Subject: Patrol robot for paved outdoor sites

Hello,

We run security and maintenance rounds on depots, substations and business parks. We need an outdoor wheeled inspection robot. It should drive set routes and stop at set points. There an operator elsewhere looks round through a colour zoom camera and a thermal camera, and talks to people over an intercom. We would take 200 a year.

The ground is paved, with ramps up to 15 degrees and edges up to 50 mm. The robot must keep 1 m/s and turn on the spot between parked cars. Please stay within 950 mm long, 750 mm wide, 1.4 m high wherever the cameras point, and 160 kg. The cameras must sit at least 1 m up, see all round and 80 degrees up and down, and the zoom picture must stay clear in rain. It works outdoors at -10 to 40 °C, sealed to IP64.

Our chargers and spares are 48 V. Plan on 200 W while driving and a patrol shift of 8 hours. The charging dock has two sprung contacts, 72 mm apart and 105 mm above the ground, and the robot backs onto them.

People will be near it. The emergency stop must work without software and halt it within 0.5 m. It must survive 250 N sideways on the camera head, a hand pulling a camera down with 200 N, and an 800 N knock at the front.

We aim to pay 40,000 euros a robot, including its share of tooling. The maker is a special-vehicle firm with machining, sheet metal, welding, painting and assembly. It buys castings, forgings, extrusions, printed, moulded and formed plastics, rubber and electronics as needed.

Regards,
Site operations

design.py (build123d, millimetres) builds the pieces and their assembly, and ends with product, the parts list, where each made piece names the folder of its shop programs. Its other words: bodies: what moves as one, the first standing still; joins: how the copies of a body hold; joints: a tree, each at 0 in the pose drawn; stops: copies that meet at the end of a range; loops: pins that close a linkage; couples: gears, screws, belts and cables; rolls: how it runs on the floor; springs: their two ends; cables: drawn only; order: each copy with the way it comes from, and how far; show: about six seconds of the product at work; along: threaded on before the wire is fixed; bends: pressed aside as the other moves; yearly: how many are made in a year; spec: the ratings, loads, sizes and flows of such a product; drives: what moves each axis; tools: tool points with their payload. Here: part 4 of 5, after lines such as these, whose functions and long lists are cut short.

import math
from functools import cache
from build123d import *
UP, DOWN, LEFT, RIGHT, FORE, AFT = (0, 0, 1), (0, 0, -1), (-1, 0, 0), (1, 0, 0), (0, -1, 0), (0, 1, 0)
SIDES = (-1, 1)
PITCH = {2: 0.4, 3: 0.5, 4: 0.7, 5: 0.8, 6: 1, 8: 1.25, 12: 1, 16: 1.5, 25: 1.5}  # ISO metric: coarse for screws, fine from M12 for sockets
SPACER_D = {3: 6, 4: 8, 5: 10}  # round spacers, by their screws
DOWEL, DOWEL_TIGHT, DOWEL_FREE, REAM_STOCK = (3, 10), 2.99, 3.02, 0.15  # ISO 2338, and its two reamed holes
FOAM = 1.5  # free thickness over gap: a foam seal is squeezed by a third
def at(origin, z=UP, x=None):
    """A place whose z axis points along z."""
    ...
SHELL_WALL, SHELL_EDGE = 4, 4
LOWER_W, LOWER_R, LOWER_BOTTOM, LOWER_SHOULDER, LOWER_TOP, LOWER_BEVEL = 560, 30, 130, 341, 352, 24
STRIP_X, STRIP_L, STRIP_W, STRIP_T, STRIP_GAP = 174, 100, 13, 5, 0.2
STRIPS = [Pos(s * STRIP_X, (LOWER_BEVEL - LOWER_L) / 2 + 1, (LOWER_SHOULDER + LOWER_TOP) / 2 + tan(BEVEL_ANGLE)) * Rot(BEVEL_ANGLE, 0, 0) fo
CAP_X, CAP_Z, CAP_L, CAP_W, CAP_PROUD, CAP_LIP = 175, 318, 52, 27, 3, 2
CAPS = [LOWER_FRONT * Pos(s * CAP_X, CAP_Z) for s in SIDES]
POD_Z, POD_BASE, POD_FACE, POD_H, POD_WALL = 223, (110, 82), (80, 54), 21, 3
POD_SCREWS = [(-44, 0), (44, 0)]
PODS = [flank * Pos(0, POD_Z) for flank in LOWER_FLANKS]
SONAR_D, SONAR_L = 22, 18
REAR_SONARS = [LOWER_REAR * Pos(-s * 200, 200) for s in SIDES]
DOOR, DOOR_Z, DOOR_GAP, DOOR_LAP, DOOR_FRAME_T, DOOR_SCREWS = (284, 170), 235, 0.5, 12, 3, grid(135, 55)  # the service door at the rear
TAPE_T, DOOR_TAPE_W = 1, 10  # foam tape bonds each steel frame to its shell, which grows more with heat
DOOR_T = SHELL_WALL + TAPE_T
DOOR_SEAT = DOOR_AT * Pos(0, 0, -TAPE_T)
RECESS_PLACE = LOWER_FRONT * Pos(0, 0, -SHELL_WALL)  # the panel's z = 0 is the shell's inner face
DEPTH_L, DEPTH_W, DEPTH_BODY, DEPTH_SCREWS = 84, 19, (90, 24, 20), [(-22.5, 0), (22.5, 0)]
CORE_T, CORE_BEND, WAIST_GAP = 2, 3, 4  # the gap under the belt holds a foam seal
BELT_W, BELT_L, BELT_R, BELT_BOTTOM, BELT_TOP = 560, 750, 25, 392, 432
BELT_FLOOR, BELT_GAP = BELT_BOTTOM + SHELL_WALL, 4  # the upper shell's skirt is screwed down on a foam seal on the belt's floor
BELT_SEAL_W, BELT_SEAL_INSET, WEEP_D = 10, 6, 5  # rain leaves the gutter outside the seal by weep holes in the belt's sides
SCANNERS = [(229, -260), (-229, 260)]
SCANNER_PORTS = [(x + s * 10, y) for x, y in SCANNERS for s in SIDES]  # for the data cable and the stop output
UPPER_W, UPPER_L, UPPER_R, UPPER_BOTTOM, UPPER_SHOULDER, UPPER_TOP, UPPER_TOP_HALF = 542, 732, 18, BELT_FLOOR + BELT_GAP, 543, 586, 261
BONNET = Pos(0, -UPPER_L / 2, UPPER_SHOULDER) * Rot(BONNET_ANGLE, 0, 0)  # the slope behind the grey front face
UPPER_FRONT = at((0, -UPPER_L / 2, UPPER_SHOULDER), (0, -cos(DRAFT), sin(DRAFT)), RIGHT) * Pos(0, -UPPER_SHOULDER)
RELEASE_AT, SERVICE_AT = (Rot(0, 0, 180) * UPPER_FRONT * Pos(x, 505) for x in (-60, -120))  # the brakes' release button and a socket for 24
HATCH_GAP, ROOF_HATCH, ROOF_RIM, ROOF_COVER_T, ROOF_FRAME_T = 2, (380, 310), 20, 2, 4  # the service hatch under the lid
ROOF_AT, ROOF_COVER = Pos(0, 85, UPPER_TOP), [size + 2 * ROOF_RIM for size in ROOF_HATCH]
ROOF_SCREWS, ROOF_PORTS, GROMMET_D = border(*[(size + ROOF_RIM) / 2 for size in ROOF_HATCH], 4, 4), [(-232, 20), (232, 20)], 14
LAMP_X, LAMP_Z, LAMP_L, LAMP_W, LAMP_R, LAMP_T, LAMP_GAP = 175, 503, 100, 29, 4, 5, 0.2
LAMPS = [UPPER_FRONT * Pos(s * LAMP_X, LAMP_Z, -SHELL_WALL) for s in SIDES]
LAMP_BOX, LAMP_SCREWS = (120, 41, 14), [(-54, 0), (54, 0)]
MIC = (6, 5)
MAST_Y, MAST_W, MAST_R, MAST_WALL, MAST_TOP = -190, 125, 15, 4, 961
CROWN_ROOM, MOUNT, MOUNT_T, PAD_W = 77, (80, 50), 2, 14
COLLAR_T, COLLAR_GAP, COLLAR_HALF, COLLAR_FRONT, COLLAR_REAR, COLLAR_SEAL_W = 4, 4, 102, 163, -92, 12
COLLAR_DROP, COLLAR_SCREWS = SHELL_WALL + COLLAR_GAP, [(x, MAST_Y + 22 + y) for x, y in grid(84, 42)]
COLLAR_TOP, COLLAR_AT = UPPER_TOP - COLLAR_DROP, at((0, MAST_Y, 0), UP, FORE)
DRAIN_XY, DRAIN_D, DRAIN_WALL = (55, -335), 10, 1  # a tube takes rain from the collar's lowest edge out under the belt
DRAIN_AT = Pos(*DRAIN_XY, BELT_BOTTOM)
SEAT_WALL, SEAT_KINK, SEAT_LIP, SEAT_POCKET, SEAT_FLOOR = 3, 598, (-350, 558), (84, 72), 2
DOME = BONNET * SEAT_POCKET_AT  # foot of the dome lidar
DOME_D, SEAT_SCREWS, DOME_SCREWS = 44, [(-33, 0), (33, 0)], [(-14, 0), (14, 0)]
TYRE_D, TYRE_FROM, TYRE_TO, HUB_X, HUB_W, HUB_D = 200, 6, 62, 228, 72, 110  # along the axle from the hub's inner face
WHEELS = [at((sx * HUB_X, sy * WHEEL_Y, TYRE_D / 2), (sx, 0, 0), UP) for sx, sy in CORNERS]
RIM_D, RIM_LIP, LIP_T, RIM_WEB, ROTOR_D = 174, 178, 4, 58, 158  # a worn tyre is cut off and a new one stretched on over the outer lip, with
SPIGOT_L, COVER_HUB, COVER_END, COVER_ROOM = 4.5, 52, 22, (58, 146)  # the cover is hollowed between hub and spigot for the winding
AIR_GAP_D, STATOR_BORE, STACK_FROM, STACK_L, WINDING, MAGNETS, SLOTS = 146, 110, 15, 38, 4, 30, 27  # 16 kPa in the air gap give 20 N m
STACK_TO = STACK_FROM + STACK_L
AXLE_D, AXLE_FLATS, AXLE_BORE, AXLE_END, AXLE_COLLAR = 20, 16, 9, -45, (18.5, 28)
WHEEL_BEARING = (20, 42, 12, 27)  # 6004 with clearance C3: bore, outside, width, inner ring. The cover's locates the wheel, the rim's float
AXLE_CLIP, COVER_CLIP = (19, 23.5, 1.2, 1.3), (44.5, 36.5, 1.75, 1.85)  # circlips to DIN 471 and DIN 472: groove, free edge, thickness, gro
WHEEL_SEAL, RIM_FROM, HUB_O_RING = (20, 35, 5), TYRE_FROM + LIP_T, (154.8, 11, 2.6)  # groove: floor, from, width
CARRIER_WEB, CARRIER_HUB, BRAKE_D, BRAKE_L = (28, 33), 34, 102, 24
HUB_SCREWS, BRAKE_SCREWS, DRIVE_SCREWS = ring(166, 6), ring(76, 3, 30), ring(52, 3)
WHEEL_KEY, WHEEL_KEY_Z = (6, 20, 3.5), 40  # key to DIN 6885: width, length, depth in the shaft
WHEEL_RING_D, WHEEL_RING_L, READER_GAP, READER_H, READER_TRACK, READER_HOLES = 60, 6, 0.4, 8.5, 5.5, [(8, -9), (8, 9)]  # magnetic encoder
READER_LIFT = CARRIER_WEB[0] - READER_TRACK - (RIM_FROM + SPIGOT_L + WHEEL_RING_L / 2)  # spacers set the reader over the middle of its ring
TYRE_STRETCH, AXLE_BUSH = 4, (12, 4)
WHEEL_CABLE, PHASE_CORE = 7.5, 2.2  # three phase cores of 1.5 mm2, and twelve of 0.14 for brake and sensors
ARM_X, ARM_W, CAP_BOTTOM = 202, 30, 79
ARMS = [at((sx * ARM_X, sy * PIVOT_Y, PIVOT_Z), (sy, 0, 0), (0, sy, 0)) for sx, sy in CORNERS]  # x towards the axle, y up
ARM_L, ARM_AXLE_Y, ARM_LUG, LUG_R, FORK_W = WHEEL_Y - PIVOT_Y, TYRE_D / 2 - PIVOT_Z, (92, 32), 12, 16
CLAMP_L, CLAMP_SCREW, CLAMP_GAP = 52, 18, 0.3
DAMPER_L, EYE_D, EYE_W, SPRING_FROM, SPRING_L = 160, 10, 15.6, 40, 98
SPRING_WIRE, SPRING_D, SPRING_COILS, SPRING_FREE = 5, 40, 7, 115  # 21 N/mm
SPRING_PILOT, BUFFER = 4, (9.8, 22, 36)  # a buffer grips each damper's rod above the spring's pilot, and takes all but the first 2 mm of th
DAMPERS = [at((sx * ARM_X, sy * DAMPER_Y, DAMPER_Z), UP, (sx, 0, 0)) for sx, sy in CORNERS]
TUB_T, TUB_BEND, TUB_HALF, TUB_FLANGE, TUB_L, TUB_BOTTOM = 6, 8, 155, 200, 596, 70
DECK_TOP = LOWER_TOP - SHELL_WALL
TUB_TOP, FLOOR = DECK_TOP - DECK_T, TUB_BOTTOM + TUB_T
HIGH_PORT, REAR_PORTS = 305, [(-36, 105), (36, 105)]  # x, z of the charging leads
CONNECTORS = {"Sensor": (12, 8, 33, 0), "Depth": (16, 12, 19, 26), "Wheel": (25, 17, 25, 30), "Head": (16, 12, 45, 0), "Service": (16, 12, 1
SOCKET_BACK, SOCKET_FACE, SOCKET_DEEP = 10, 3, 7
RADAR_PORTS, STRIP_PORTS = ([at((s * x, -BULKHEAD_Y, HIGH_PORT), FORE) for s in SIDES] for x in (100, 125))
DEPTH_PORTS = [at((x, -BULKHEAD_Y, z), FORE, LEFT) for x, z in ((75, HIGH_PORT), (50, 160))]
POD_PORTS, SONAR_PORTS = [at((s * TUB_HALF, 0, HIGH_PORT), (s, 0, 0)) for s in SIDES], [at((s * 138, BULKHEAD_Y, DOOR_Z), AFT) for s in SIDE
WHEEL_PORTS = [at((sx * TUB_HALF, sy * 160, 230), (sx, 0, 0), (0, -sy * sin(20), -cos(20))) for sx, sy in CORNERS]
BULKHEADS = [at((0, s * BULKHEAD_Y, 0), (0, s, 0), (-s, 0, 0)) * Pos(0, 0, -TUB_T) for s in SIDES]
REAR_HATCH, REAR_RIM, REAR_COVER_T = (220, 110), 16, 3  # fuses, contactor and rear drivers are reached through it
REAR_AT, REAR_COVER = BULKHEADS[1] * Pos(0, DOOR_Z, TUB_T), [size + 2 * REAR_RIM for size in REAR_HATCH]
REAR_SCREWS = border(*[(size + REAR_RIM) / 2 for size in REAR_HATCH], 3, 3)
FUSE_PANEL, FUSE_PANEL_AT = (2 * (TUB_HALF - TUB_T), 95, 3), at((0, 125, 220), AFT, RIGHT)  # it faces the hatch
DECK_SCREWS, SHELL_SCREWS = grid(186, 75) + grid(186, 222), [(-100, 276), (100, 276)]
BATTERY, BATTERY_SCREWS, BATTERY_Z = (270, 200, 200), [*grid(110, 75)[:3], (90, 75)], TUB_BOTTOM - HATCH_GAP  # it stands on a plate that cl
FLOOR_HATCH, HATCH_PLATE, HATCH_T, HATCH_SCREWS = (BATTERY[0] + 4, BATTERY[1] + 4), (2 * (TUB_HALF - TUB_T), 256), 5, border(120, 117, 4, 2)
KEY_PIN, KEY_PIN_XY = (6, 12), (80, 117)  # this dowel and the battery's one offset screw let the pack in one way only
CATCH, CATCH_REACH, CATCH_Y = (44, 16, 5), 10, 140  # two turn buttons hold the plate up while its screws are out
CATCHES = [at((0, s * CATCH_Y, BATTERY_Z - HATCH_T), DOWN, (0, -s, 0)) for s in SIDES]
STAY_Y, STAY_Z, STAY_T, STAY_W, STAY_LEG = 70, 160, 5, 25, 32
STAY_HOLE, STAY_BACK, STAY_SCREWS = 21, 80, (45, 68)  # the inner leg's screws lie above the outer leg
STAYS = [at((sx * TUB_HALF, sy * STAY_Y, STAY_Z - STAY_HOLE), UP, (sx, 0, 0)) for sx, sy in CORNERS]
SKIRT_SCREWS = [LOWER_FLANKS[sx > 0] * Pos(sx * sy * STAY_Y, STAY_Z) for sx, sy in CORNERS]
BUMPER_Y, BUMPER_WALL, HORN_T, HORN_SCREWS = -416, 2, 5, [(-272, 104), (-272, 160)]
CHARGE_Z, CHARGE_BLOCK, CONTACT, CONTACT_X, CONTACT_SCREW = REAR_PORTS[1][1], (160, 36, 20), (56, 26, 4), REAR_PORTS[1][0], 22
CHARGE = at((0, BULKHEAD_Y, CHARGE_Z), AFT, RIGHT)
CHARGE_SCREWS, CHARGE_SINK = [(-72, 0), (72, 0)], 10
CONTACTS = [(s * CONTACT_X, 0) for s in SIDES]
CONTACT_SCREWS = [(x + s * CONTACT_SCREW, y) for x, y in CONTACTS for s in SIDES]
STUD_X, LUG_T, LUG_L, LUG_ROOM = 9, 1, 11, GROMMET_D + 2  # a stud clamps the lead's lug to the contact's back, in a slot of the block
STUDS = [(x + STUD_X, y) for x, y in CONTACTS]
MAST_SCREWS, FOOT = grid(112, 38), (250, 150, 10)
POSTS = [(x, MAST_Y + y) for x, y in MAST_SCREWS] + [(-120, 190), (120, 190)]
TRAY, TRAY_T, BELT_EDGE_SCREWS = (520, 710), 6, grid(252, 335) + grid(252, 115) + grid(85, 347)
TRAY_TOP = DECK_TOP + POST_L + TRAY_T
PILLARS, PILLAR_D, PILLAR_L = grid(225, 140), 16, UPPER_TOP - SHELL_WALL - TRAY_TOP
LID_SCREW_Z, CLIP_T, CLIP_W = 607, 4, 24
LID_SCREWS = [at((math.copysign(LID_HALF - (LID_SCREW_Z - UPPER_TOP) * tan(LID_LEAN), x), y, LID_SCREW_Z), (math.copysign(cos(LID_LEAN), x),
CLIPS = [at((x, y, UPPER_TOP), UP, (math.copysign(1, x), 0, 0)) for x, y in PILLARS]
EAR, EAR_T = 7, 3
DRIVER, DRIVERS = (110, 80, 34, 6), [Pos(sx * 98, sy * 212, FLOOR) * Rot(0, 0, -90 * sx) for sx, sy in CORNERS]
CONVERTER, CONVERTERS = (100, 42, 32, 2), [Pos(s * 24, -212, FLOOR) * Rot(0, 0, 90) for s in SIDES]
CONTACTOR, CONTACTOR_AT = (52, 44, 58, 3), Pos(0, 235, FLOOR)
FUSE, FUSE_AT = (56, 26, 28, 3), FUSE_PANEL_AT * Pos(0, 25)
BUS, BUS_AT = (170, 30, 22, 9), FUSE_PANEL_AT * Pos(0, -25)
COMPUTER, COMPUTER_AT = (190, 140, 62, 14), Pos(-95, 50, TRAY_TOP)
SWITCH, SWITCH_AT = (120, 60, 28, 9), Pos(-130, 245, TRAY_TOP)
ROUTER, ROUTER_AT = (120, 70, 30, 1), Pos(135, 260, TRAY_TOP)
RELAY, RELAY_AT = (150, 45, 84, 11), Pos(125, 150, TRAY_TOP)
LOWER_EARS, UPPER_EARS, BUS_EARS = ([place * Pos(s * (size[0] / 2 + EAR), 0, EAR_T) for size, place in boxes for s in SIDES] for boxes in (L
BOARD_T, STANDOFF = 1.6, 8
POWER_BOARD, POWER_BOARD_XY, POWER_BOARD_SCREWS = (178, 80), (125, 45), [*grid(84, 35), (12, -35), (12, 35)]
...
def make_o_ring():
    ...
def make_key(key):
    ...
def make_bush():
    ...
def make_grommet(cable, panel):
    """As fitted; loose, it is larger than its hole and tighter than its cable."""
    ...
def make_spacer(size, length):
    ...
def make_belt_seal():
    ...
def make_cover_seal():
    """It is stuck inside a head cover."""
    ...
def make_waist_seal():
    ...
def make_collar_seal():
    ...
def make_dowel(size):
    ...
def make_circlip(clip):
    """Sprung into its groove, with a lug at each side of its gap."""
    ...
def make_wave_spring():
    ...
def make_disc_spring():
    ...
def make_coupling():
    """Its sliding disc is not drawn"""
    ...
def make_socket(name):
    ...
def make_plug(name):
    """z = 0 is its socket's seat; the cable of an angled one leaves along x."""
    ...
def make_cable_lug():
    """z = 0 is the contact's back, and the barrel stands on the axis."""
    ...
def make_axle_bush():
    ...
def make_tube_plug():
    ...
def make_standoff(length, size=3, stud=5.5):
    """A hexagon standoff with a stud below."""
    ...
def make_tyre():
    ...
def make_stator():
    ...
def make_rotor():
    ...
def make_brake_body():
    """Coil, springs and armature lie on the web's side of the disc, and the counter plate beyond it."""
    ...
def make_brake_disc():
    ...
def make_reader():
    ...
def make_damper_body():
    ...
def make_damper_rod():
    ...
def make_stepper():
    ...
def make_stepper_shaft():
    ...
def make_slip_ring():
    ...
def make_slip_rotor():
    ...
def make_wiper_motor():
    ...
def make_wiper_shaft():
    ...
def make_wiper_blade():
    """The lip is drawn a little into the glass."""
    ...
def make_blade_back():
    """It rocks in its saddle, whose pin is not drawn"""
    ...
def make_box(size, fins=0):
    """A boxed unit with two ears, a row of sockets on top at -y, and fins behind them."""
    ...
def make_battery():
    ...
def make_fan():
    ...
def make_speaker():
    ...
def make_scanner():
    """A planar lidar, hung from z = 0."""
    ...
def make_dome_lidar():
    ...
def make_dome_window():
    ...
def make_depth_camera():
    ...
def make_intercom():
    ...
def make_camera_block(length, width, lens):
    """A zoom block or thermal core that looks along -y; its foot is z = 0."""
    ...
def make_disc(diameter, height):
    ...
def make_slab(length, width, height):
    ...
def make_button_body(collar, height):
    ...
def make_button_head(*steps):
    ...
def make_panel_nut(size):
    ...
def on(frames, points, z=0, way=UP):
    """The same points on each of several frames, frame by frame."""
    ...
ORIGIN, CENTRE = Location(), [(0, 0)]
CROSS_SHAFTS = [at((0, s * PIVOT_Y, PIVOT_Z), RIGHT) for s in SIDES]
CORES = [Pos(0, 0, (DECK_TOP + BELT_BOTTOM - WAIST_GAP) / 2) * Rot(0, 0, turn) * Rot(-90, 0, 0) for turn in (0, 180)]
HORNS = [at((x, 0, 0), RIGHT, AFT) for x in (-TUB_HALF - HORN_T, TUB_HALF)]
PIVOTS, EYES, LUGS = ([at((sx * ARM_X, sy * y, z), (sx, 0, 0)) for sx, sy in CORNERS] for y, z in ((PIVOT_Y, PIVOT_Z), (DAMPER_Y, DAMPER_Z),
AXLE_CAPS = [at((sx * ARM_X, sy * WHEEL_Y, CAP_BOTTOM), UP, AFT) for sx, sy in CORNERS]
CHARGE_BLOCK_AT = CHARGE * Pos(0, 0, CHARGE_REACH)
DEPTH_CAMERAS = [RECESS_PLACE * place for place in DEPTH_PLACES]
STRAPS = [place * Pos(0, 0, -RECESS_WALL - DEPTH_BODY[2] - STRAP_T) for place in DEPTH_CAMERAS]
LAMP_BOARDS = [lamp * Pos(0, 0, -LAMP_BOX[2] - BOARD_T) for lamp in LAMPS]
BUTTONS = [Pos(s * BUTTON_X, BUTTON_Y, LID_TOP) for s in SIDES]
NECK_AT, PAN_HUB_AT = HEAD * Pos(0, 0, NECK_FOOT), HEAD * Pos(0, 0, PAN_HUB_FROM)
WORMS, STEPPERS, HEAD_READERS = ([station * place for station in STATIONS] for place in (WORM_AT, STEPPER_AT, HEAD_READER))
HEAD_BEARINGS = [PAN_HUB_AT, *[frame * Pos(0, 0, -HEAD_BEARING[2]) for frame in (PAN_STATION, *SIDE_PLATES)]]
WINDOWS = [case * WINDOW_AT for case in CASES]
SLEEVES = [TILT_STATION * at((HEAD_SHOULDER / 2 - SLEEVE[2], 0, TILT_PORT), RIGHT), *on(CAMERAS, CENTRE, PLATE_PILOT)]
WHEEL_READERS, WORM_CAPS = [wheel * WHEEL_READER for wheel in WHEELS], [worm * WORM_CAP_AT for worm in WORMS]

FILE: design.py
CHARGE_PLATES, WIPER_ARM_AT = on([CHARGE_BLOCK_AT], CONTACTS, CHARGE_BLOCK[2]), WIPER_AT * Pos(0, 0, WIPER_ARM_Z) * Rot(0, 0, 90)
SONARS = on(PODS, CENTRE, POD_H - SONAR_L) + on(REAR_SONARS, CENTRE, -SONAR_L)
PORTS = {"Sensor": RADAR_PORTS + STRIP_PORTS + POD_PORTS + SONAR_PORTS, "Depth": DEPTH_PORTS, "Wheel": WHEEL_PORTS, "Head": [HEAD_PORT], "Service": [SERVICE_AT]}

GROMMETS = {  # name: bore, panel, and the places in each wall
    "Wall grommet": (4, TUB_T, {"Rear bulkhead-1": on(BULKHEADS[1:], REAR_PORTS, TUB_T), "Charge bracket-1": on([CHARGE_BLOCK_AT], CONTACTS, -TUB_T, DOWN), "Upper deck-1": on([ORIGIN], SCANNER_PORTS, TRAY_TOP)}),
    "Drain grommet": (DRAIN_D - 0.6, TRAY_T, {"Upper deck-1": on([ORIGIN], [DRAIN_XY], TRAY_TOP)}),
    "Roof grommet": (4, SHELL_WALL, {"Upper shell-1": on([ORIGIN], ROOF_PORTS, UPPER_TOP), "Mast collar-1": on([DOME], CENTRE, -COLLAR_DROP)}),
}

SCREWS = {  # name: standard, places
    "Deck screw": ("ISO4762 M6x12", on([ORIGIN], DECK_SCREWS, DECK_TOP)),
    "Post screw": ("ISO4762 M8x20", on([ORIGIN], POSTS, TUB_TOP, DOWN)),
    "Mast screw": ("ISO4762 M8x30", on([HEAD], MAST_SCREWS, MAST_FOOT)),
    "Upper deck screw": ("ISO4762 M8x20", on([ORIGIN], POSTS[4:], TRAY_TOP)),
    "Belt screw": ("ISO7380 M5x20", on([ORIGIN], PILLARS, BELT_BOTTOM, DOWN)),
    "Belt edge screw": ("ISO7380 M5x10", on([ORIGIN], BELT_EDGE_SCREWS, BELT_BOTTOM, DOWN)),
    "Pillar screw": ("ISO7380 M5x20", on(CLIPS, CENTRE, CLIP_T)),
    "Lid screw": ("ISO10642 M4x8", LID_SCREWS),
    "Shell screw": ("ISO7380 M5x10", on([ORIGIN], SHELL_SCREWS, LOWER_TOP) + SKIRT_SCREWS),
    "Stay screw": ("ISO4762 M5x10", [stay * at((STAY_T, 0, z), RIGHT) for stay in STAYS for z in STAY_SCREWS]),
    "Bumper screw": ("ISO4762 M6x12", [at((s * (TUB_HALF + HORN_T), *p), (s, 0, 0)) for s in SIDES for p in HORN_SCREWS]),
    "Tow lug screw": ("ISO4762 M6x12", [at((s * (TUB_HALF + HORN_T), -y, z), (s, 0, 0)) for s in SIDES for y, z in HORN_SCREWS]),
    "Battery screw": ("ISO10642 M6x16", on([ORIGIN], BATTERY_SCREWS, BATTERY_Z - HATCH_T, DOWN)),
    "Hatch screw": ("ISO10642 M5x12", on([ORIGIN], HATCH_SCREWS, BATTERY_Z - HATCH_T, DOWN)),
    "Catch screw": ("ISO10642 M5x20", on(CATCHES, CENTRE, CATCH[2])),
    "Rear cover screw": ("ISO7380 M4x12", on([REAR_AT], REAR_SCREWS, HATCH_GAP + REAR_COVER_T)),
    "Door screw": ("ISO7380 M4x12", on([DOOR_SEAT], DOOR_SCREWS, DOOR_T)),
    "Roof screw": ("ISO7380 M4x16", on([ROOF_AT], ROOF_SCREWS, HATCH_GAP + ROOF_COVER_T)),
    "Collar screw": ("ISO7380 M4x12", on([ORIGIN], COLLAR_SCREWS, UPPER_TOP)),
    "Floor screw": ("ISO4762 M4x8", LOWER_EARS),
    "Unit screw": ("ISO4762 M4x8", UPPER_EARS),
    "Bus screw": ("ISO4762 M4x8", BUS_EARS),
    "Charge block screw": ("ISO4762 M5x16", on([CHARGE_BLOCK_AT], CHARGE_SCREWS, CHARGE_BLOCK[2] - CHARGE_SINK)),
    "Contact screw": ("ISO10642 M4x16", on([CHARGE_BLOCK_AT], CONTACT_SCREWS, CHARGE_BLOCK[2] + CONTACT[2])),
    "Contact stud": ("ISO10642 M4x12", on([CHARGE_BLOCK_AT], STUDS, CHARGE_BLOCK[2] + CONTACT[2])),
    "Pivot screw": ("ISO4762 M8x16", on(PIVOTS, CENTRE, SHAFT_END - ARM_X + 2)),
    "Axle cap screw": ("ISO4762 M6x25", on(AXLE_CAPS, [(s * CLAMP_SCREW, 0) for s in SIDES], 0, DOWN)),
    "Hub screw": ("ISO10642 M4x12", on(WHEELS, HUB_SCREWS, TYRE_FROM, DOWN)),
    "Brake hub screw": ("ISO10642 M4x20", on(WHEELS, DRIVE_SCREWS, HUB_W)),
    "Brake screw": ("ISO4762 M4x12", on(WHEELS, BRAKE_SCREWS, CARRIER_WEB[0], DOWN)),
    "Wheel reader screw": ("ISO4762 M3x12", on(WHEEL_READERS, READER_HOLES, EAR_T)),
    "Pod screw": ("TAPPING 2.9x13", on(PODS, POD_SCREWS, -SHELL_WALL, DOWN)),
    "Depth camera screw": ("ISO4762 M3x8", on(STRAPS, DEPTH_SCREWS, 0, DOWN)),
    "Strap screw": ("TAPPING 2.9x13", on(STRAPS, STRAP_SCREWS, 0, DOWN)),
    "Lamp screw": ("TAPPING 2.9x9.5", on(LAMP_BOARDS, LAMP_SCREWS, 0, DOWN)),
    "Scanner screw": ("ISO4762 M3x16", on([ORIGIN], SCANNER_SCREWS, TRAY_TOP)),
    "Fan screw": ("ISO4762 M4x50", on([Pos(*FAN_XY)], FAN_SCREWS, TRAY_TOP + FAN_LIFT + FAN[1])),
    "Speaker screw": ("ISO4762 M3x8", on([Pos(*SPEAKER_XY)], SPEAKER_SCREWS, TRAY_TOP + EAR_T)),
    "Power board screw": ("ISO4762 M3x6", on([POWER_BOARD_AT], POWER_BOARD_SCREWS, BOARD_T)),
    "Dome screw": ("ISO4762 M3x6", on([DOME], DOME_SCREWS, -MOUNT_T, DOWN)),
    "Seat screw": ("ISO7380 M3x8", on([DOME], SEAT_SCREWS, SEAT_FLOOR)),
    "Intercom screw": ("ISO4762 M3x8", on([PANEL_AT], PANEL_SCREWS, INTERCOM_FACE - EAR_T, DOWN)),
    "Flange screw": ("ISO4762 M6x20", on([NECK_AT], FLANGE_SCREWS, 1.6)),
    "Neck screw": ("ISO4762 M5x16", on([NECK_AT], NECK_SCREWS, -FLANGE_T, DOWN)),
    "Pan shaft screw": ("ISO4762 M4x12", on([NECK_AT], PAN_FOOT_SCREWS, -FLANGE_T, DOWN)),
    "Pan hub screw": ("ISO10642 M4x20", on([PAN_STATION], PAN_HUB_SCREWS)),
    "Bracket screw": ("ISO4762 M4x12", on(STATIONS, BRACKET_SCREWS, BRACKET_BASE)),
    "Stepper screw": ("ISO4762 M3x25", on(STEPPERS, STEPPER_SCREWS, MOTOR_Y - WORM_NECK)),
    "Coupling screw": ("ISO4026 M3x3", [worm * at((0, -tip - 3, COUPLING_FROM + z), FORE) for worm in WORMS for z, tip in zip(COUPLING_SCREWS, (STEPPER_SHAFT[0] / 2, STEPPER_SHAFT[0] / 2 - 0.5))]),
    "Worm cap screw": ("ISO4762 M3x8", on(WORM_CAPS, WORM_CAP_SCREWS, WORM_CAP[2])),
    "Head reader screw": ("ISO4762 M3x8", on(HEAD_READERS, READER_HOLES, EAR_T)),
    "Torque arm screw": ("ISO4762 M3x6", on([PAN_STATION], [(0, TORQUE_ARM_Y)], TORQUE_POST + 2)),
    "Side plate screw": ("ISO4762 M4x16", on(SIDE_PLATES, SIDE_SCREWS, SIDE_BORE_DEPTH - SIDE_T, DOWN)),
    "Beam screw": ("ISO10642 M3x20", on(SIDE_PLATES, BEAM_SCREWS, -SIDE_T, DOWN)),
    "Head board screw": ("ISO4762 M3x6", on([HEAD_BOARD_AT], HEAD_BOARD_SCREWS, BOARD_T)),
    "Cover screw": ("ISO10642 M3x8", [cover * screw for cover in COVERS for screw in COVER_SCREWS]),
    "Tilt shaft screw": ("ISO4762 M3x10", on(CAMERAS, SHAFT_SCREWS, PLATE_T)),
    "Shelf screw": ("ISO4762 M3x6", on(CAMERAS, SHELF_SCREWS, PLATE_T + SHELF_T)),
    "Camera screw": ("ISO4762 M3x6", on(BLOCKS, BLOCK_SCREWS, -SHELF_T, DOWN)),
    "Housing screw": ("ISO10642 M4x16", on(CASES, CASE_SCREWS, CASE_L)),
    "Hood screw": ("ISO7380 M3x6", on(CASES, HOOD_SCREWS, CASE_L + HOOD_T)),
    "Wiper screw": ("ISO7380 M3x6", on([WIPER_ARM_AT], CENTRE, WIPER_T)),
    "Blade screw": ("ISO4762 M2x3", on([WIPER_ARM_AT], [(WIPER_REACH, 0)], WIPER_T - WIPER_CRANK)),
}


def each(places, piece):
    return [place * piece for place in places]


def screws(name):
    standard, places = SCREWS[name]
    return each(places, make_screw(standard))


def grommets(name):
    cable, panel, walls = GROMMETS[name]
    return each([place for places in walls.values() for place in places], make_grommet(cable, panel))


if __name__ == "__main__":
    assembly = Compound(children=[
        Pos(0, 0, TUB_BOTTOM) * make_floor(),  # Floor-1
        *each([ORIGIN, Rot(0, 0, 180)], make_side_wall()),  # Side wall
        BULKHEADS[0] * make_front_bulkhead(),  # Front bulkhead-1
        BULKHEADS[1] * make_rear_bulkhead(),  # Rear bulkhead-1
        FUSE_PANEL_AT * Pos(0, 0, -FUSE_PANEL[2]) * make_fuse_panel(),  # Fuse panel-1
        REAR_AT * make_rear_gasket(),  # Rear gasket-1
        *each(on([REAR_AT], REAR_SCREWS), make_spacer(4, HATCH_GAP)),  # Rear spacer
        REAR_AT * Pos(0, 0, HATCH_GAP) * make_rear_cover(),  # Rear cover-1
        *each(CROSS_SHAFTS, make_cross_shaft()),  # Cross shaft
        *each(on(EYES, CENTRE, TUB_HALF - ARM_X), make_damper_boss()),  # Damper boss
        CHARGE * make_charge_bracket(),  # Charge bracket-1
        CHARGE_BLOCK_AT * make_charge_block(),  # Charge block-1
        *each(CHARGE_PLATES, make_charge_contact()),  # Charge contact
        *each(CHARGE_PLATES, make_cable_lug()),  # Cable lug
        *each(on(CHARGE_PLATES, [(STUD_X, 0)], -LUG_T, DOWN), make_lock_nut(4, 7, 3.2, 5)),  # Contact nut
        *grommets("Wall grommet"),  # Wall grommet
        *grommets("Drain grommet"),  # Drain grommet
        *grommets("Roof grommet"),  # Roof grommet
        *each(PORTS["Sensor"], make_socket("Sensor")),  # Sensor socket
        *each(PORTS["Sensor"], make_plug("Sensor")),  # Sensor plug
        *each(PORTS["Depth"], make_socket("Depth")),  # Depth socket
        *each(PORTS["Depth"], make_plug("Depth")),  # Depth plug
        *each(PORTS["Wheel"], make_socket("Wheel")),  # Wheel socket
        *each(PORTS["Wheel"], make_plug("Wheel")),  # Wheel plug
        *each(PORTS["Head"], make_socket("Head")),  # Head socket
        *each(PORTS["Head"], make_plug("Head")),  # Head plug
        *each(PORTS["Service"], make_socket("Service")),  # Service socket
        *each(PORTS["Service"], make_plug("Service")),  # Service cap
        SERVICE_AT * Pos(0, 0, -SHELL_WALL) * make_panel_nut(CONNECTORS["Service"][0]),  # Service nut-1
        BUMPER_AT * make_bumper(),  # Bumper-1
        *each(HORNS, make_bumper_horn()),  # Bumper horn
        *each(HORNS, make_tow_lug()),  # Tow lug
        *each([BUMPER_AT * end for end in BUMPER_ENDS], make_tube_plug()),  # Tube plug
        *each(STAYS, make_shell_stay()),  # Shell stay
        Pos(0, 0, TUB_TOP) * make_main_deck(),  # Main deck-1
        *each(CORES, make_waist_core()),  # Waist core
        Pos(0, 0, BELT_BOTTOM) * make_waist_seal(),  # Waist seal-1
        *each(on([ORIGIN], POSTS, DECK_TOP), make_post()),  # Post
        Pos(0, 0, TRAY_TOP - TRAY_T) * make_upper_deck(),  # Upper deck-1
        *each(on([ORIGIN], PILLARS, TRAY_TOP), make_pillar()),  # Pillar
        *each(CLIPS, make_lid_clip()),  # Lid clip

        *each(ARMS, make_swing_arm()),  # Swing arm
        *each([pivot * at((0, 0, s * ARM_W / 2), (0, 0, s)) for pivot in PIVOTS for s in SIDES], make_bush()),  # Pivot bush
        *each(on(PIVOTS, CENTRE, SHAFT_END - ARM_X), make_ring(8.4, 24, 2)),  # Pivot washer
        *each(AXLE_CAPS, make_axle_cap()),  # Axle cap
        *each(DAMPERS, make_damper_body()),  # Damper body
        *each(DAMPERS, make_damper_rod()),  # Damper rod
        *each(on(DAMPERS, CENTRE, SPRING_PILOT - SPRING_FROM - SPRING_L), make_ring(*BUFFER, 0.5)),  # Damper buffer
        *each(on(DAMPERS, CENTRE, -SPRING_FROM), make_ring(28, SPRING_D + 4, 6, 0.5)),  # Damper collar
        *each(on(DAMPERS, CENTRE, 6 - SPRING_FROM), make_ring(28, SPRING_D, 4, 0.5)),  # Damper lock ring
        *each(on(DAMPERS, CENTRE, -SPRING_FROM - SPRING_L), make_spring()),  # Spring
        *each(on(EYES, CENTRE, FORK_W / 2), make_shoulder_screw(ARM_W)),  # Upper damper pin
        *each(on(LUGS, CENTRE, ARM_W / 2), make_shoulder_screw(ARM_W)),  # Lower damper pin
        *each(on(LUGS, CENTRE, -ARM_W / 2, DOWN), make_lock_nut(8, 13, 6.8, 9.2)),  # Damper nut

        *each(WHEELS, make_axle()),  # Axle
        *each(WHEELS, make_axle_collar()),  # Axle collar
        *each(on(WHEELS, CENTRE, AXLE_END), make_axle_bush()),  # Axle bush
        *each([wheel * at((AXLE_D / 2 - WHEEL_KEY[2], 0, WHEEL_KEY_Z), RIGHT, UP) for wheel in WHEELS], make_key(WHEEL_KEY)),  # Axle key
        *each(WHEELS, make_stator_carrier()),  # Stator carrier
        *each(WHEELS, make_stator()),  # Hub stator
        *each(WHEELS, make_brake_body()),  # Brake body
        *each(WHEELS, make_brake_disc()),  # Brake disc
        *each(on(WHEELS, CENTRE, BRAKE_HUB_FROM), make_brake_hub()),  # Brake hub
        *each(WHEEL_READERS, make_reader()),  # Wheel encoder reader
        *each(on(WHEEL_READERS, READER_HOLES, -READER_LIFT), make_spacer(3, READER_LIFT)),  # Reader spacer
        *each(on(WHEELS, CENTRE, RIM_FROM + SPIGOT_L), make_ring(COVER_HUB, WHEEL_RING_D, WHEEL_RING_L)),  # Wheel encoder ring
        *each([wheel * Pos(0, 0, z) for wheel in WHEELS for z in (WHEEL_BEARINGS[0] - AXLE_CLIP[2], STACK_TO)], make_circlip(AXLE_CLIP)),  # Axle circlip
        *each(on(WHEELS, CENTRE, COVER_GROOVE[1]), make_circlip(COVER_CLIP)),  # Cover circlip
        *each([wheel * Pos(0, 0, z) for wheel in WHEELS for z in WHEEL_BEARINGS], make_inner_ring(WHEEL_BEARING)),  # Wheel bearing inner
        *each([wheel * Pos(0, 0, z) for wheel in WHEELS for z in WHEEL_BEARINGS], make_outer_ring(WHEEL_BEARING)),  # Wheel bearing outer
        *each(WHEELS, make_rim()),  # Rim
        *each(WHEELS, make_rotor()),  # Hub rotor
        *each(WHEELS, make_tyre()),  # Tyre
        *each(WHEELS, make_hub_cover()),  # Hub cover
        *each(WHEELS, make_lip_seal(WHEEL_SEAL)),  # Axle seal
        *each(on(WHEELS, CENTRE, HUB_O_RING[1] + HUB_O_RING[2] / 2), make_o_ring()),  # Hub O-ring

        Pos(0, 0, BATTERY_Z) * make_battery(),  # Battery-1
        Pos(0, 0, BATTERY_Z - HATCH_T) * make_battery_plate(),  # Battery plate-1
        Pos(0, 0, BATTERY_Z) * make_battery_gasket(),  # Battery gasket-1
        *each(on([ORIGIN], HATCH_SCREWS, BATTERY_Z), make_spacer(5, HATCH_GAP)),  # Hatch spacer
        Pos(*KEY_PIN_XY, FLOOR - KEY_PIN[1]) * make_dowel(KEY_PIN),  # Key pin-1
        *each(CATCHES, make_battery_catch()),  # Battery catch
        *each(on(CATCHES, CENTRE, 0, DOWN), make_spacer(5, HATCH_GAP + HATCH_T)),  # Catch spacer
        *each(DRIVERS, make_box(DRIVER, 9)),  # Motor driver
        CONVERTERS[0] * make_box(CONVERTER, 8),  # Converter 24 V-1
        CONVERTERS[1] * make_box(CONVERTER, 8),  # Converter 12 V-1
        CONTACTOR_AT * make_box(CONTACTOR),  # Contactor-1
        FUSE_AT * make_box(FUSE),  # Main fuse-1
        BUS_AT * make_box(BUS),  # Bus block-1
        COMPUTER_AT * make_box(COMPUTER, 15),  # Computer-1
        SWITCH_AT * make_box(SWITCH),  # Network switch-1
        ROUTER_AT * make_box(ROUTER, 9),  # Router-1
        RELAY_AT * make_box(RELAY),  # Safety relay-1
        POWER_BOARD_AT * make_power_board(),  # Power board-1

        *each(on([POWER_BOARD_AT], POWER_BOARD_SCREWS, -STANDOFF), make_standoff(STANDOFF)),  # Power board standoff
        Pos(*FAN_XY, TRAY_TOP + FAN_LIFT) * make_fan(),  # Fan-1
        *each(on([Pos(*FAN_XY)], FAN_SCREWS, TRAY_TOP), make_spacer(4, FAN_LIFT)),  # Fan spacer
        Pos(*SPEAKER_XY, TRAY_TOP) * make_speaker(),  # Speaker-1
        *each(on([ORIGIN], VENTS, TRAY_TOP - TRAY_T), make_disc(VENT_D - 1, 0.5)),  # Vent membrane
        *each(on([ORIGIN], SCANNERS, BELT_BOTTOM), make_scanner()),  # Planar lidar

        make_lower_shell(),  # Lower shell-1
        DOOR_SEAT * Pos(0, 0, -DOOR_FRAME_T) * make_door_frame(),  # Door frame-1
        DOOR_SEAT * make_door_tape(),  # Door tape-1
        DOOR_SEAT * make_service_door(),  # Service door-1
        RECESS_PLACE * make_recess_panel(),  # Recess panel-1
        *each(on(STRAPS, STRAP_SCREWS, STRAP_T), make_camera_post()),  # Camera post
        *each(STRAPS, make_camera_strap()),  # Camera strap
        *each(DEPTH_CAMERAS, make_depth_camera()),  # Depth camera
        *each([cap * at((0, 0, CAP_PROUD), DOWN, RIGHT) for cap in CAPS], make_oval_cap()),  # Oval cap
        *each([cap * at((0, 0, 1), DOWN, RIGHT) for cap in CAPS], make_slab(*RADAR)),  # Radar module
        *each(on(STRIPS, CENTRE, 0.5 - STRIP_T), make_light_strip()),  # Light strip
        *each(on(STRIPS, CENTRE, -1.5 - STRIP_T), make_slab(STRIP_L - 16, 8, 2)),  # LED strip
        *each(PODS, make_side_pod()),  # Side pod
        *each(SONARS, make_disc(SONAR_D, SONAR_L)),  # Sonar
        make_belt(),  # Belt-1
        Pos(0, 0, BELT_FLOOR) * make_belt_seal(),  # Belt seal-1
        make_upper_shell(),  # Upper shell-1
        ROOF_AT * Pos(0, 0, -SHELL_WALL - TAPE_T - ROOF_FRAME_T) * make_roof_frame(),  # Roof frame-1
        ROOF_AT * Pos(0, 0, -SHELL_WALL - TAPE_T) * make_roof_tape(),  # Roof tape-1
        ROOF_AT * make_roof_gasket(),  # Roof gasket-1
        *each(on([ROOF_AT], ROOF_SCREWS), make_spacer(4, HATCH_GAP)),  # Roof spacer
        ROOF_AT * Pos(0, 0, HATCH_GAP) * make_roof_cover(),  # Roof cover-1
        *each(LAMPS, make_lamp_lens()),  # Lamp lens
        *each(on(LAMPS, CENTRE, -LAMP_BOX[2]), make_lamp_housing()),  # Lamp housing
        *each(LAMP_BOARDS, make_lamp_board()),  # Lamp board
        UPPER_FRONT * Pos(0, LAMP_Z, -MIC[1]) * make_disc(*MIC),  # Microphone-1
        make_lid(),  # Lid-1
        BUTTONS[0] * make_button_body(38, 3),  # Stop button body-1
        BUTTONS[0] * make_button_head((15.9, -3, 6), (33, 6, 12, 0, 1)),  # Stop button head-1
        BUTTONS[1] * make_button_body(28, 2),  # Power button body-1
        BUTTONS[1] * make_button_head((15.9, -6, 4, 0, 1)),  # Power button head-1
        RELEASE_AT * make_button_body(28, 2),  # Release button body-1
        RELEASE_AT * make_button_head((15.9, -6, 4, 0, 1)),  # Release button head-1
        *each(on([*BUTTONS, RELEASE_AT], CENTRE, -SHELL_WALL), make_panel_nut(22)),  # Button nut
        BONNET * make_dome_seat(),  # Dome seat-1
        *each(on([DOME], SEAT_SCREWS, -COLLAR_DROP), make_dome_pad()),  # Dome pad
        DOME * Pos(0, 0, -MOUNT_T) * make_dome_mount(),  # Dome mount-1
        DOME * make_dome_lidar(),  # Dome lidar body-1
        DOME * make_dome_window(),  # Dome lidar window-1

        HEAD * make_mast(),  # Mast-1
        HEAD * Pos(0, 0, TRAY_TOP) * make_mast_foot(),  # Mast foot-1
        HEAD * Pos(0, 0, MAST_TOP) * make_mast_crown(),  # Mast crown-1
        COLLAR_AT * make_mast_collar(),  # Mast collar-1
        COLLAR_AT * make_collar_seal(),  # Collar seal-1
        DRAIN_AT * make_drain_tube(),  # Drain tube-1
        *each(on([ORIGIN], COLLAR_SCREWS, COLLAR_TOP), make_spacer(4, COLLAR_GAP)),  # Collar spacer
        PANEL_AT * make_mast_panel(),  # Mast panel-1
        PANEL_AT * make_intercom(),  # Intercom camera-1
        PANEL_AT * Pos(0, 0, INTERCOM_FACE) * make_intercom_gasket(),  # Intercom gasket-1
        *each(on([PANEL_AT], PANEL_SCREWS, INTERCOM_FACE), make_ring(3, SPACER_D[3], INTERCOM_GAP)),  # Intercom shim
        NECK_AT * Pos(0, 0, -FLANGE_T) * make_neck_flange(),  # Neck flange-1
        *each(on([NECK_AT], FLANGE_SCREWS), make_ring(6.4, 12, 1.6)),  # Flange washer
        NECK_AT * make_neck(),  # Neck-1
        NECK_AT * at((0, 0, NECK_L), DOWN) * make_lip_seal(PAN_SEAL),  # Pan seal-1
        NECK_AT * make_pan_shaft(),  # Pan shaft-1
        *each(on(STATIONS, CENTRE, (WAVE_ROOM - WAVE[3]) / 2), make_wave_spring()),  # Wave spring
        *each([*on(STATIONS, CENTRE, WAVE_ROOM), PAN_STATION * Pos(0, 0, GEAR_TO)], make_ring(*HEAD_CLIP[:3])),  # Retaining ring
        HEAD * Pos(0, 0, SHAFT_TOP) * make_slip_ring(),  # Slip ring stator-1
        HEAD * Pos(0, 0, SHAFT_TOP) * make_slip_rotor(),  # Slip ring rotor-1
        PAN_STATION * Pos(0, TORQUE_ARM_Y) * make_standoff(TORQUE_POST),  # Torque post-1
        PAN_HUB_AT * make_pan_hub(),  # Pan hub-1
        *each(HEAD_BEARINGS, make_inner_ring(HEAD_BEARING)),  # Head bearing inner
        *each(HEAD_BEARINGS, make_outer_ring(HEAD_BEARING)),  # Head bearing outer
        PAN_STATION * make_head_base(),  # Head base-1
        SIDE_PLATES[0] * make_left_plate(),  # Left plate-1
        SIDE_PLATES[1] * make_right_plate(),  # Right plate-1
        *each(on(SIDE_PLATES, CENTRE, -SIDE_T), make_lip_seal(TILT_SEAL)),  # Tilt seal
        HEAD * Pos(0, 0, HEAD_TOP - COVER_T) * make_head_beam(),  # Head beam-1
        *each(COVERS, make_head_cover()),  # Head cover
        *each(COVERS, make_cover_seal()),  # Cover seal
        *each(on(SIDE_PLATES, [(-STOP_R, 0)], STOP_SUNK - SIDE_T, DOWN), make_dowel(STOP_PIN)),  # Stop pin
        *each(on(SIDE_PLATES, SIDE_DOWELS, -DOWEL[1] / 2), make_dowel(DOWEL)),  # Side dowel
        *each(on(STATIONS, BRACKET_DOWELS, -DOWEL[1] / 2), make_dowel(DOWEL)),  # Bracket dowel
        HEAD_BOARD_AT * make_head_board(),  # Head board-1
        *each(on([HEAD_BOARD_AT], HEAD_BOARD_SCREWS, -STANDOFF), make_standoff(STANDOFF)),  # Head board standoff
        *each(STATIONS, make_worm_wheel()),  # Worm wheel
        *each(on(STATIONS, CENTRE, CLUTCH[1] + 0.1), make_ring(CLUTCH[0] - 0.02, HEAD_SHAFT + 0.07, CLUTCH[2] - 0.2)),  # Tolerance ring
        *each(on(STATIONS, CENTRE, RING_FROM), make_ring(HEAD_SHAFT + 0.03, HEAD_RING_D, RING_L - RING_FROM)),  # Head encoder ring
        *each(HEAD_READERS, make_reader()),  # Head encoder reader
        *each(STATIONS, make_worm_bracket()),  # Worm bracket
        *each(WORMS, make_worm()),  # Worm
        *each([worm * Pos(0, 0, z) for worm in WORMS for z in WORM_BEARINGS], make_inner_ring(WORM_BEARING)),  # Worm bearing inner
        *each([worm * Pos(0, 0, z) for worm in WORMS for z in WORM_BEARINGS], make_outer_ring(WORM_BEARING)),  # Worm bearing outer
        *each(on(WORMS, CENTRE, WORM_BEARINGS[0], DOWN), make_disc_spring()),  # Disc spring
        *each(WORM_CAPS, make_worm_cap()),  # Worm cap
        *each(on(WORMS, CENTRE, COUPLING_FROM), make_coupling()),  # Coupling
        *each(STEPPERS, make_stepper()),  # Stepper case
        *each(STEPPERS, make_stepper_shaft()),  # Stepper shaft

        TILT_STATION * make_tilt_shaft(),  # Tilt shaft-1
        *each(SLEEVES, make_ring(SLEEVE[1], SLEEVE[0] + 0.4, SLEEVE[2], 0.3)),  # Cable sleeve
        *each(CAMERAS, make_camera_plate()),  # Camera plate
        *each(on(CAMERAS, SHAFT_DOWELS, PLATE_T - DOWEL[1]), make_dowel(DOWEL)),  # Shaft dowel
        *each(on(CAMERAS, CENTRE, PLATE_T), make_camera_gasket()),  # Camera gasket
        *each(on(CAMERAS, CASE_SCREWS, PLATE_T), make_standoff(*CASE_POST)),  # Housing post
        *each(SHELVES, make_camera_shelf()),  # Camera shelf
        BLOCKS[0] * make_camera_block(80, 46, 48),  # Thermal core-1
        BLOCKS[1] * make_camera_block(104, 48, 46),  # Zoom camera-1
        CASES[0] * make_thermal_housing(),  # Thermal housing-1
        CASES[1] * make_zoom_housing(),  # Zoom housing-1
        *each(WINDOWS, make_bezel()),  # Bezel
        WINDOWS[0] * Pos(0, 0, BEZEL_T - GLASS_T) * make_disc(WINDOW_D, GLASS_T),  # Germanium window-1
        WINDOWS[1] * Pos(0, 0, BEZEL_T - GLASS_T) * make_disc(WINDOW_D, GLASS_T),  # Glass window-1
        *each(HOODS, make_sun_hood()),  # Sun hood
        WIPER_AT * make_wiper_motor(),  # Wiper motor case-1
        WIPER_AT * make_wiper_shaft(),  # Wiper motor shaft-1
        WIPER_ARM_AT * make_wiper_arm(),  # Wiper arm-1
        WIPER_AT * make_wiper_blade(),  # Wiper blade-1
        WIPER_AT * make_blade_back(),  # Blade back-1

        *screws("Deck screw"),  # Deck screw
        *screws("Post screw"),  # Post screw
        *screws("Mast screw"),  # Mast screw
        *screws("Upper deck screw"),  # Upper deck screw
        *screws("Belt screw"),  # Belt screw
        *screws("Belt edge screw"),  # Belt edge screw
        *screws("Pillar screw"),  # Pillar screw
        *screws("Lid screw"),  # Lid screw
        *screws("Shell screw"),  # Shell screw
        *screws("Stay screw"),  # Stay screw
        *screws("Bumper screw"),  # Bumper screw
        *screws("Tow lug screw"),  # Tow lug screw
        *screws("Battery screw"),  # Battery screw
        *screws("Hatch screw"),  # Hatch screw
        *screws("Catch screw"),  # Catch screw
        *screws("Rear cover screw"),  # Rear cover screw
        *screws("Door screw"),  # Door screw
        *screws("Roof screw"),  # Roof screw
        *screws("Collar screw"),  # Collar screw
        *screws("Floor screw"),  # Floor screw
        *screws("Unit screw"),  # Unit screw
        *screws("Bus screw"),  # Bus screw
        *screws("Charge block screw"),  # Charge block screw
        *screws("Contact screw"),  # Contact screw
        *screws("Contact stud"),  # Contact stud
        *screws("Pivot screw"),  # Pivot screw
        *screws("Axle cap screw"),  # Axle cap screw
        *screws("Hub screw"),  # Hub screw
        *screws("Brake hub screw"),  # Brake hub screw
        *screws("Brake screw"),  # Brake screw
        *screws("Wheel reader screw"),  # Wheel reader screw
        *screws("Pod screw"),  # Pod screw
        *screws("Depth camera screw"),  # Depth camera screw
        *screws("Strap screw"),  # Strap screw
        *screws("Lamp screw"),  # Lamp screw
        *screws("Scanner screw"),  # Scanner screw
        *screws("Fan screw"),  # Fan screw
        *screws("Speaker screw"),  # Speaker screw
        *screws("Power board screw"),  # Power board screw
        *screws("Dome screw"),  # Dome screw
        *screws("Seat screw"),  # Seat screw
        *screws("Intercom screw"),  # Intercom screw
        *screws("Flange screw"),  # Flange screw
        *screws("Neck screw"),  # Neck screw
        *screws("Pan shaft screw"),  # Pan shaft screw
        *screws("Pan hub screw"),  # Pan hub screw
        *screws("Bracket screw"),  # Bracket screw
        *screws("Stepper screw"),  # Stepper screw
        *screws("Coupling screw"),  # Coupling screw
        *screws("Worm cap screw"),  # Worm cap screw
        *screws("Head reader screw"),  # Head reader screw
        *screws("Torque arm screw"),  # Torque arm screw
        *screws("Side plate screw"),  # Side plate screw
        *screws("Beam screw"),  # Beam screw
        *screws("Head board screw"),  # Head board screw
        *screws("Cover screw"),  # Cover screw
        *screws("Tilt shaft screw"),  # Tilt shaft screw
        *screws("Shelf screw"),  # Shelf screw
        *screws("Camera screw"),  # Camera screw
        *screws("Housing screw"),  # Housing screw
        *screws("Hood screw"),  # Hood screw
        *screws("Wiper screw"),  # Wiper screw
        *screws("Blade screw"),  # Blade screw
    ])


# ---------------------------------------------------------------- product
WHITE, GREY, DARK, BLACK, CYAN = "#eeefef paint", "#3e3f43 paint", "#303134 paint", "#1b1c1d paint", "#b4f6ee plastic"
STEEL, ALUMINIUM, SHEET = "mild steel S235", "aluminium 6061-T6", "aluminium 5052-H32"
MADE = {  # name: material, finish
    **dict.fromkeys(["Floor", "Side wall", "Front bulkhead", "Rear bulkhead", "Fuse panel", "Rear cover", "Battery plate", "Damper boss", "Charge bracket", "Bumper", "Bumper horn", "Tow lug"], (STEEL, BLACK)),
    **dict.fromkeys(["Main deck", "Waist core"], (STEEL, "#b9babd paint")),
    **dict.fromkeys(["Shell stay", "Lid clip", "Axle cap", "Roof frame", "Door frame", "Battery catch", "Worm cap"], (STEEL, "zinc steel")),
    **dict.fromkeys(["Post", "Pillar", "Stator carrier", "Worm bracket"], (ALUMINIUM, "aluminium")),
    **dict.fromkeys(["Swing arm", "Pan hub"], (ALUMINIUM, "anodised aluminium")),
    **dict.fromkeys(["Upper deck", "Roof cover", "Camera shelf"], (SHEET, "aluminium")),
    **dict.fromkeys(["Rim", "Hub cover", "Mast panel"], (ALUMINIUM, "#2a2b2d anodised aluminium")),
    **dict.fromkeys(["Mast foot", "Mast crown", "Neck flange", "Neck", "Head base", "Head beam", "Left plate", "Right plate", "Camera plate", "Bezel", "Drain tube"], (ALUMINIUM, WHITE)),
    **dict.fromkeys(["Mast collar", "Dome pad", "Head cover", "Sun hood"], (SHEET, WHITE)),
    **dict.fromkeys(["Thermal housing", "Zoom housing"], ("aluminium A356", WHITE)),
    **dict.fromkeys(["Lower shell", "Service door", "Belt", "Lid"], ("ABS", WHITE)),
    **dict.fromkeys(["Pan shaft", "Tilt shaft"], ("stainless steel 303", "stainless steel")),
    **dict.fromkeys(["Charge block", "Axle collar", "Camera strap"], ("acetal (POM)", "black plastic")),
    **dict.fromkeys(["Light strip", "Lamp lens"], ("acrylic", CYAN)),
    **dict.fromkeys(["Lamp housing", "Camera post"], ("ASA", "black plastic")),
    **dict.fromkeys(["Battery gasket", "Roof gasket", "Rear gasket", "Intercom gasket", "Camera gasket"], ("foam", "black rubber")),  # closed-cell EPDM
    **dict.fromkeys(["Power board", "Lamp board", "Head board"], ("FR4", "green")),
    "Mast": ("aluminium 6063-T6", WHITE), "Upper shell": ("ABS", GREY), "Recess panel": ("ABS", DARK),
    "Side pod": ("ASA", GREY), "Oval cap": ("ASA", WHITE), "Dome seat": ("ASA", "#2c3b60 paint"), "Dome mount": (SHEET, "#2a2b2d anodised aluminium"), "Cross shaft": ("stainless steel 304", BLACK),
    "Axle": ("alloy steel 42CrMo4", "nickel"), "Spring": ("spring steel", BLACK), "Charge contact": ("copper", "nickel"),
    "Worm": ("alloy steel 42CrMo4", "steel"), "Worm wheel": ("phosphor bronze", "bronze"), "Wiper arm": ("stainless spring steel 301", "stainless steel"), "Brake hub": ("steel C45", "blackened steel"),
}


def unit(name, material, finish, grams, **more):
    return {"bought": name, "material": material, "finish": finish, "grams": grams, **more}


def thread(d, start, end, male=False, pitch=None):
    return {"male": male, "d": d, "pitch": pitch or PITCH[d], "from": list(start), "to": list(end)}


def tapped(d, points, z0, z1):
    return [thread(d, (*p, z0), (*p, z1)) for p in points]


def standoff(length, size=3, stud=5.5):
    return unit(f"hexagon standoff M{size} x {length}, male-female, brass", "brass", "brass", round((0.2 * length + 0.3) * (size / 3) ** 2, 1),
                threads=[thread(size, (0, 0, 0), (0, 0, -stud), True), *tapped(size, CENTRE, length, length - 2 * size)])


def connector(name, rating, grams):
    """A panel socket and what screws into it."""
    panel, coupling, _, arm = CONNECTORS[name]
    mouth, floor = (0, 0, SOCKET_FACE), (0, 0, SOCKET_FACE - SOCKET_DEEP)
    mate = "cap" if name == "Service" else "plug"
    return {f"{name} socket": unit(f"keyed panel socket M{coupling} with O-ring and leads, {rating}, IP67", "nickel brass", "nickel", grams,
                                   threads=[thread(panel, (0, 0, 0), (0, 0, -SOCKET_BACK), True), thread(coupling, mouth, floor, pitch=1)]),
            f"{name} {mate}": unit(f"{'angled ' * bool(arm)}screw {mate} M{coupling} for a socket of {rating}, IP67", "nickel brass and TPU", "black plastic", grams,
                                   threads=[thread(coupling, mouth, (0, 0, floor[2] + 0.5), True, 1)])}


HUB_MOTOR = f"frameless outer-rotor motor {ROTOR_D} x {STACK_L}, {MAGNETS} magnets, 48 V, 20 N m at 8 A, 50 N m peak at 20 A, Hall sensors, thermistor"
BRAKE = "flat spring-applied friction brake 20 N m, rated for emergency stops of 3 kJ, 24 V, 12 W to open and 4 W to hold"
DAMPER = "coil-over damper 160 x 25, held to a stroke of 19 by a spacer inside, with preload collar and a polyurethane bump buffer, 90 Shore A, 10 J"
WHEEL_ENCODER, HEAD_ENCODER = "magnetic encoder ring and reader 60, 24576 steps, 5 V", "magnetic encoder ring and reader 32, absolute 16 bit, 5 V"
NEMA_14 = "hybrid stepper NEMA 14 with socket, 34 long, D shaft 5, 0.18 N m, 1 A"
SLIP_RING = "capsule slip ring 12.5, 4 x 2 A and two Ethernet channels, with torque arm"
WIPER_MOTOR = "sealed servo gear motor 10 mm, 5 V 1 W, 30 rpm, 0.1 N m"
BLADE = f"wiper blade {BLADE_L} long, silicone lip on a back that rocks in its saddle"
DOME_LIDAR = "3D dome lidar, 24 V 7 W over Ethernet"
STOP, START = "emergency stop button 22 mm, low head, twist release, 2 NC, IP67", "panel push button 22 mm, latching, 5 A, IP67"
RELEASE = "panel push button 22 mm, spring return, 1 NO and 1 NC, 5 A, IP67"
BUTTON_THREAD = [thread(22, (0, 0, 0), (0, 0, -16), True, 1)]
BOUGHT = {
    **{name: {"bought": standard, "finish": "stainless steel"} for name, (standard, _) in SCREWS.items()},
    **{f"{name} bearing {part}": {"bought": f"BEARING {size}"} for name, size in (("Wheel", 6004), ("Head", 6805), ("Worm", 688)) for part in ("inner", "outer")},
    "Damper nut": {"bought": "ISO7040 M8"}, "Contact nut": {"bought": "ISO10511 M4"}, "Flange washer": {"bought": "ISO7089 M6"},
    "Hub O-ring": {"bought": f"ORING {HUB_O_RING[0]}x2"},
    "Pivot washer": unit("large washer ISO 7093 M8", "steel", "zinc steel", 6),
    "Axle circlip": unit("shaft circlip DIN 471 20 x 1.2, groove 19 x 1.3", "spring steel", "blackened steel", 1.3),
    "Cover circlip": unit("bore circlip DIN 472 42 x 1.75, groove 44.5 x 1.85", "spring steel", "blackened steel", 5.4, flexible=True),
    "Retaining ring": unit("spiral retaining ring for a shaft of 25, groove 23.9 x 1.3", "spring steel", "blackened steel", 2),
    "Wave spring": unit("wave spring washer 25 x 29 x 0.6, three waves, 1.4 high, 80 N at 0.9", "spring steel", "blackened steel", 0.75, flexible=True),
    "Disc spring": unit("disc spring DIN 2093 C, 16 x 8.2 x 0.4, 154 N", "spring steel 51CrV4", "blackened steel", 0.47, flexible=True),
    "Coupling": unit("Oldham coupling 12 x 14, bores 5, 0.2 N m, for 0.5 of offset", "aluminium", "aluminium", 3.5, threads=[thread(3, (0, -COUPLING[0] / 2, z), (0, -STEPPER_SHAFT[0] / 2, z)) for z in COUPLING_SCREWS]),
    "Cable lug": unit("crimp ring lug M4, right-angled, for 4 mm2", "tinned copper", "tin", 2),
    **connector("Sensor", "4 poles, shielded, 3 A", 7), **connector("Depth", "8 poles for USB 3", 18), **connector("Wheel", "3 x 20 A and 12 signal poles", 38),
    **connector("Head", "12 poles, shielded, 2 A", 20), **connector("Service", "2 poles, 24 V 12 A", 16),
    "Service nut": unit("panel nut M16 x 1.5", "nickel brass", "nickel", 3, threads=[thread(16, (0, 0, 0), (0, 0, -4))]),
    "Axle key": unit("parallel key DIN6885 A 6 x 6 x 20, steel C45", "steel C45", "bright steel", 5),
    "Tolerance ring": unit("split tolerance ring 25 x 10 of corrugated spring strip 0.3, for a grooved shaft, slips at 8 N m", "stainless spring steel 301", "stainless steel", 2, flexible=True),
    **{name: {"bought": "ISO2338 {}x{}".format(*size), "finish": "stainless steel"} for name, size in (("Stop pin", STOP_PIN), ("Key pin", KEY_PIN), ("Side dowel", DOWEL), ("Bracket dowel", DOWEL), ("Shaft dowel", DOWEL))},
    "Intercom shim": unit("shim ring DIN 988 3 x 6 x 1", "stainless steel", "stainless steel", 0.2),
    **{f"{name} spacer": unit(f"aluminium round spacer M{size} x {length}, plain, outside {SPACER_D[size]}", "aluminium", "aluminium", round(0.025 * size * length, 1))
       for name, size, length in (("Hatch", 5, HATCH_GAP), ("Catch", 5, HATCH_GAP + HATCH_T), ("Roof", 4, HATCH_GAP), ("Rear", 4, HATCH_GAP), ("Collar", 4, COLLAR_GAP), ("Fan", 4, FAN_LIFT), ("Reader", 3, round(READER_LIFT)))},
    "Pivot bush": unit("flanged plain bush 20 x 23 x 11.5, flange 30, plastic", "filled pa6 with solid lubricant", "dark grey plastic", 2.3),
    **{f"{name} damper pin": unit(f"ISO 7379 screw M8, 12.9, with a shoulder of 10, {ARM_W} long", "alloy steel", "blackened steel", 34, threads=[thread(8, (0, 0, -ARM_W), (0, 0, -ARM_W - 13), True)]) for name in ("Upper", "Lower")},
    **{name: unit("rotary shaft seal {} x {} x {}, type A, nbr".format(*size), "rubber", "black rubber", grams) for name, size, grams in (("Axle seal", WHEEL_SEAL, 10), ("Pan seal", PAN_SEAL, 38), ("Tilt seal", TILT_SEAL, 3))},
    **{name: unit(f"push-in sealing grommet IP67 with a tapered lip, hole {GROMMET_D}, bore {cable}, panel {panel}", "rubber EPDM", "black rubber", 1.8, flexible=True) for name, (cable, panel, _) in GROMMETS.items()},
    "Axle bush": unit(f"flanged sealing cable bush, hole {AXLE_BUSH[0]}, cable {WHEEL_CABLE}", "rubber EPDM", "black rubber", 0.6),
    "Cable sleeve": unit("rubber cable sleeve, hole {}, bore {}, {} long".format(*SLEEVE), "rubber", "black rubber", 0.3),
    **{name: unit(f"self-adhesive closed-cell EPDM foam strip {width} x {FOAM * gap:g}, ends bonded", "foam", "black rubber", grams)
       for name, width, gap, grams in (("Belt seal", BELT_SEAL_W, BELT_GAP, 21), ("Waist seal", CORE_T + 6, WAIST_GAP, 13), ("Collar seal", COLLAR_SEAL_W, COLLAR_GAP, 10), ("Cover seal", COVER_SEAL_W, COVER_SEAL_GAP, 2))},
    **{f"{name} tape": unit(f"double-sided acrylic foam tape {width} x {TAPE_T}", "foam", "light grey rubber", grams) for name, width, grams in (("Door", DOOR_TAPE_W, 7), ("Roof", ROOF_RIM, 21))},
    "Vent membrane": unit("self-adhesive venting and acoustic membrane 63, IP67", "PTFE on fleece", "white plastic", 1),
    "Tube plug": unit("ribbed tube plug 28 x 2", "LDPE", "black plastic", 4),
    "Power board standoff": standoff(STANDOFF), "Head board standoff": standoff(STANDOFF), "Torque post": standoff(TORQUE_POST), "Housing post": standoff(*CASE_POST),
    "Tyre": unit(f"solid rubber tyre 200 x 56 for a rim of {RIM_D}", "rubber", "black rubber", 520),
    "Hub stator": unit(HUB_MOTOR, "laminated steel and copper", "copper", 2250), "Hub rotor": unit(HUB_MOTOR, "steel ring with neodymium magnets", "nickel", 790),
    "Brake body": unit(BRAKE, "steel", "zinc steel", 930, threads=tapped(4, BRAKE_SCREWS, CARRIER_WEB[1], CARRIER_WEB[1] + 9)),
    "Brake disc": unit(BRAKE, "moulded friction lining", "dark grey plastic", 40),
    "Wheel encoder reader": unit(WHEEL_ENCODER, "potted plastic", "black plastic", 5), "Wheel encoder ring": unit(WHEEL_ENCODER, "steel", "blackened steel", 30),
    "Head encoder reader": unit(HEAD_ENCODER, "potted plastic", "black plastic", 5), "Head encoder ring": unit(HEAD_ENCODER, "steel", "blackened steel", 18),
    "Damper body": unit(DAMPER, "aluminium", "black paint", 130, threads=[thread(28, (0, 0, -17), (0, 0, -46), True, 1)]), "Damper rod": unit(DAMPER, "steel", "chrome", 120),
    "Damper buffer": unit(DAMPER, "polyurethane rubber", "black rubber", 13),
    "Damper collar": unit(DAMPER, "aluminium", "aluminium", 14, threads=[thread(28, (0, 0, 0), (0, 0, 6), pitch=1)]),
    "Damper lock ring": unit(DAMPER, "aluminium", "aluminium", 7, threads=[thread(28, (0, 0, 0), (0, 0, 4), pitch=1)]),
    "Stepper case": unit(NEMA_14, "laminated steel", "black paint", 166, threads=tapped(3, STEPPER_SCREWS, 0, -4.5)), "Stepper shaft": unit(NEMA_14, "stainless steel 303", "ground steel", 3),
    "Slip ring stator": unit(SLIP_RING, "plastic", "black plastic", 8), "Slip ring rotor": unit(SLIP_RING, "plastic", "black plastic", 4),
    "Wiper motor case": unit(WIPER_MOTOR, "stainless steel", "stainless steel", 12), "Wiper motor shaft": unit(WIPER_MOTOR, "stainless steel", "stainless steel", 2, threads=tapped(3, CENTRE, WIPER_ARM_Z + WIPER_T - 0.1, WIPER_ARM_Z + WIPER_T - 8)),
    "Wiper blade": unit(BLADE, "silicone", "light grey rubber", 0.4), "Blade back": unit(BLADE, "stainless steel", "stainless steel", 3, threads=tapped(2, [(0, WIPER_REACH)], SADDLE_TOP, BLADE_LIP)),
    "Battery": unit("compact LiFePO4 battery pack 48 V 40 Ah with plugs, management board, protection, thermistors and a switched charging port fused 15 A, IP65", "steel case", "#24435c paint", 21000, threads=tapped(6, BATTERY_SCREWS, 0, 14)),

    "Motor driver": unit("brushless servo driver 48 V, 12 A, 25 A peak, CAN, encoder input, safe torque off, brake output with a 24 V release input", "aluminium", "black paint", 420),
    "Converter 24 V": unit("DC converter 48 V to 24 V 6 A", "aluminium", "aluminium", 280), "Converter 12 V": unit("DC converter 48 V to 12 V 10 A", "aluminium", "aluminium", 280),
    "Contactor": unit("DC contactor 48 V 100 A, coil 24 V", "plastic", "black plastic", 350), "Main fuse": unit("fuse block 58 V, with a 40 A and a 10 A fuse", "plastic", "black plastic", 70),
    "Bus block": unit("three-pole distribution block 58 V 60 A, with a 15 A fuse for each driver", "plastic", "grey plastic", 240),
    "Computer": unit("fanless industrial computer 12 V 45 W, CAN, USB, Ethernet, audio amplifier", "aluminium", "dark grey paint", 2200),
    "Network switch": unit("industrial Ethernet switch, 8 ports that carry its supply, 24 V 4 W", "steel", "blue paint", 320), "Router": unit("4G/5G and Wi-Fi router with built-in aerials, 24 V 8 W over Ethernet", "plastic", "black plastic", 380),
    "Safety relay": unit("two-channel safety relay 24 V with inputs for a stop button and two lidars, 4 NO 6 A that open within 20 ms", "plastic", "yellow plastic", 380),
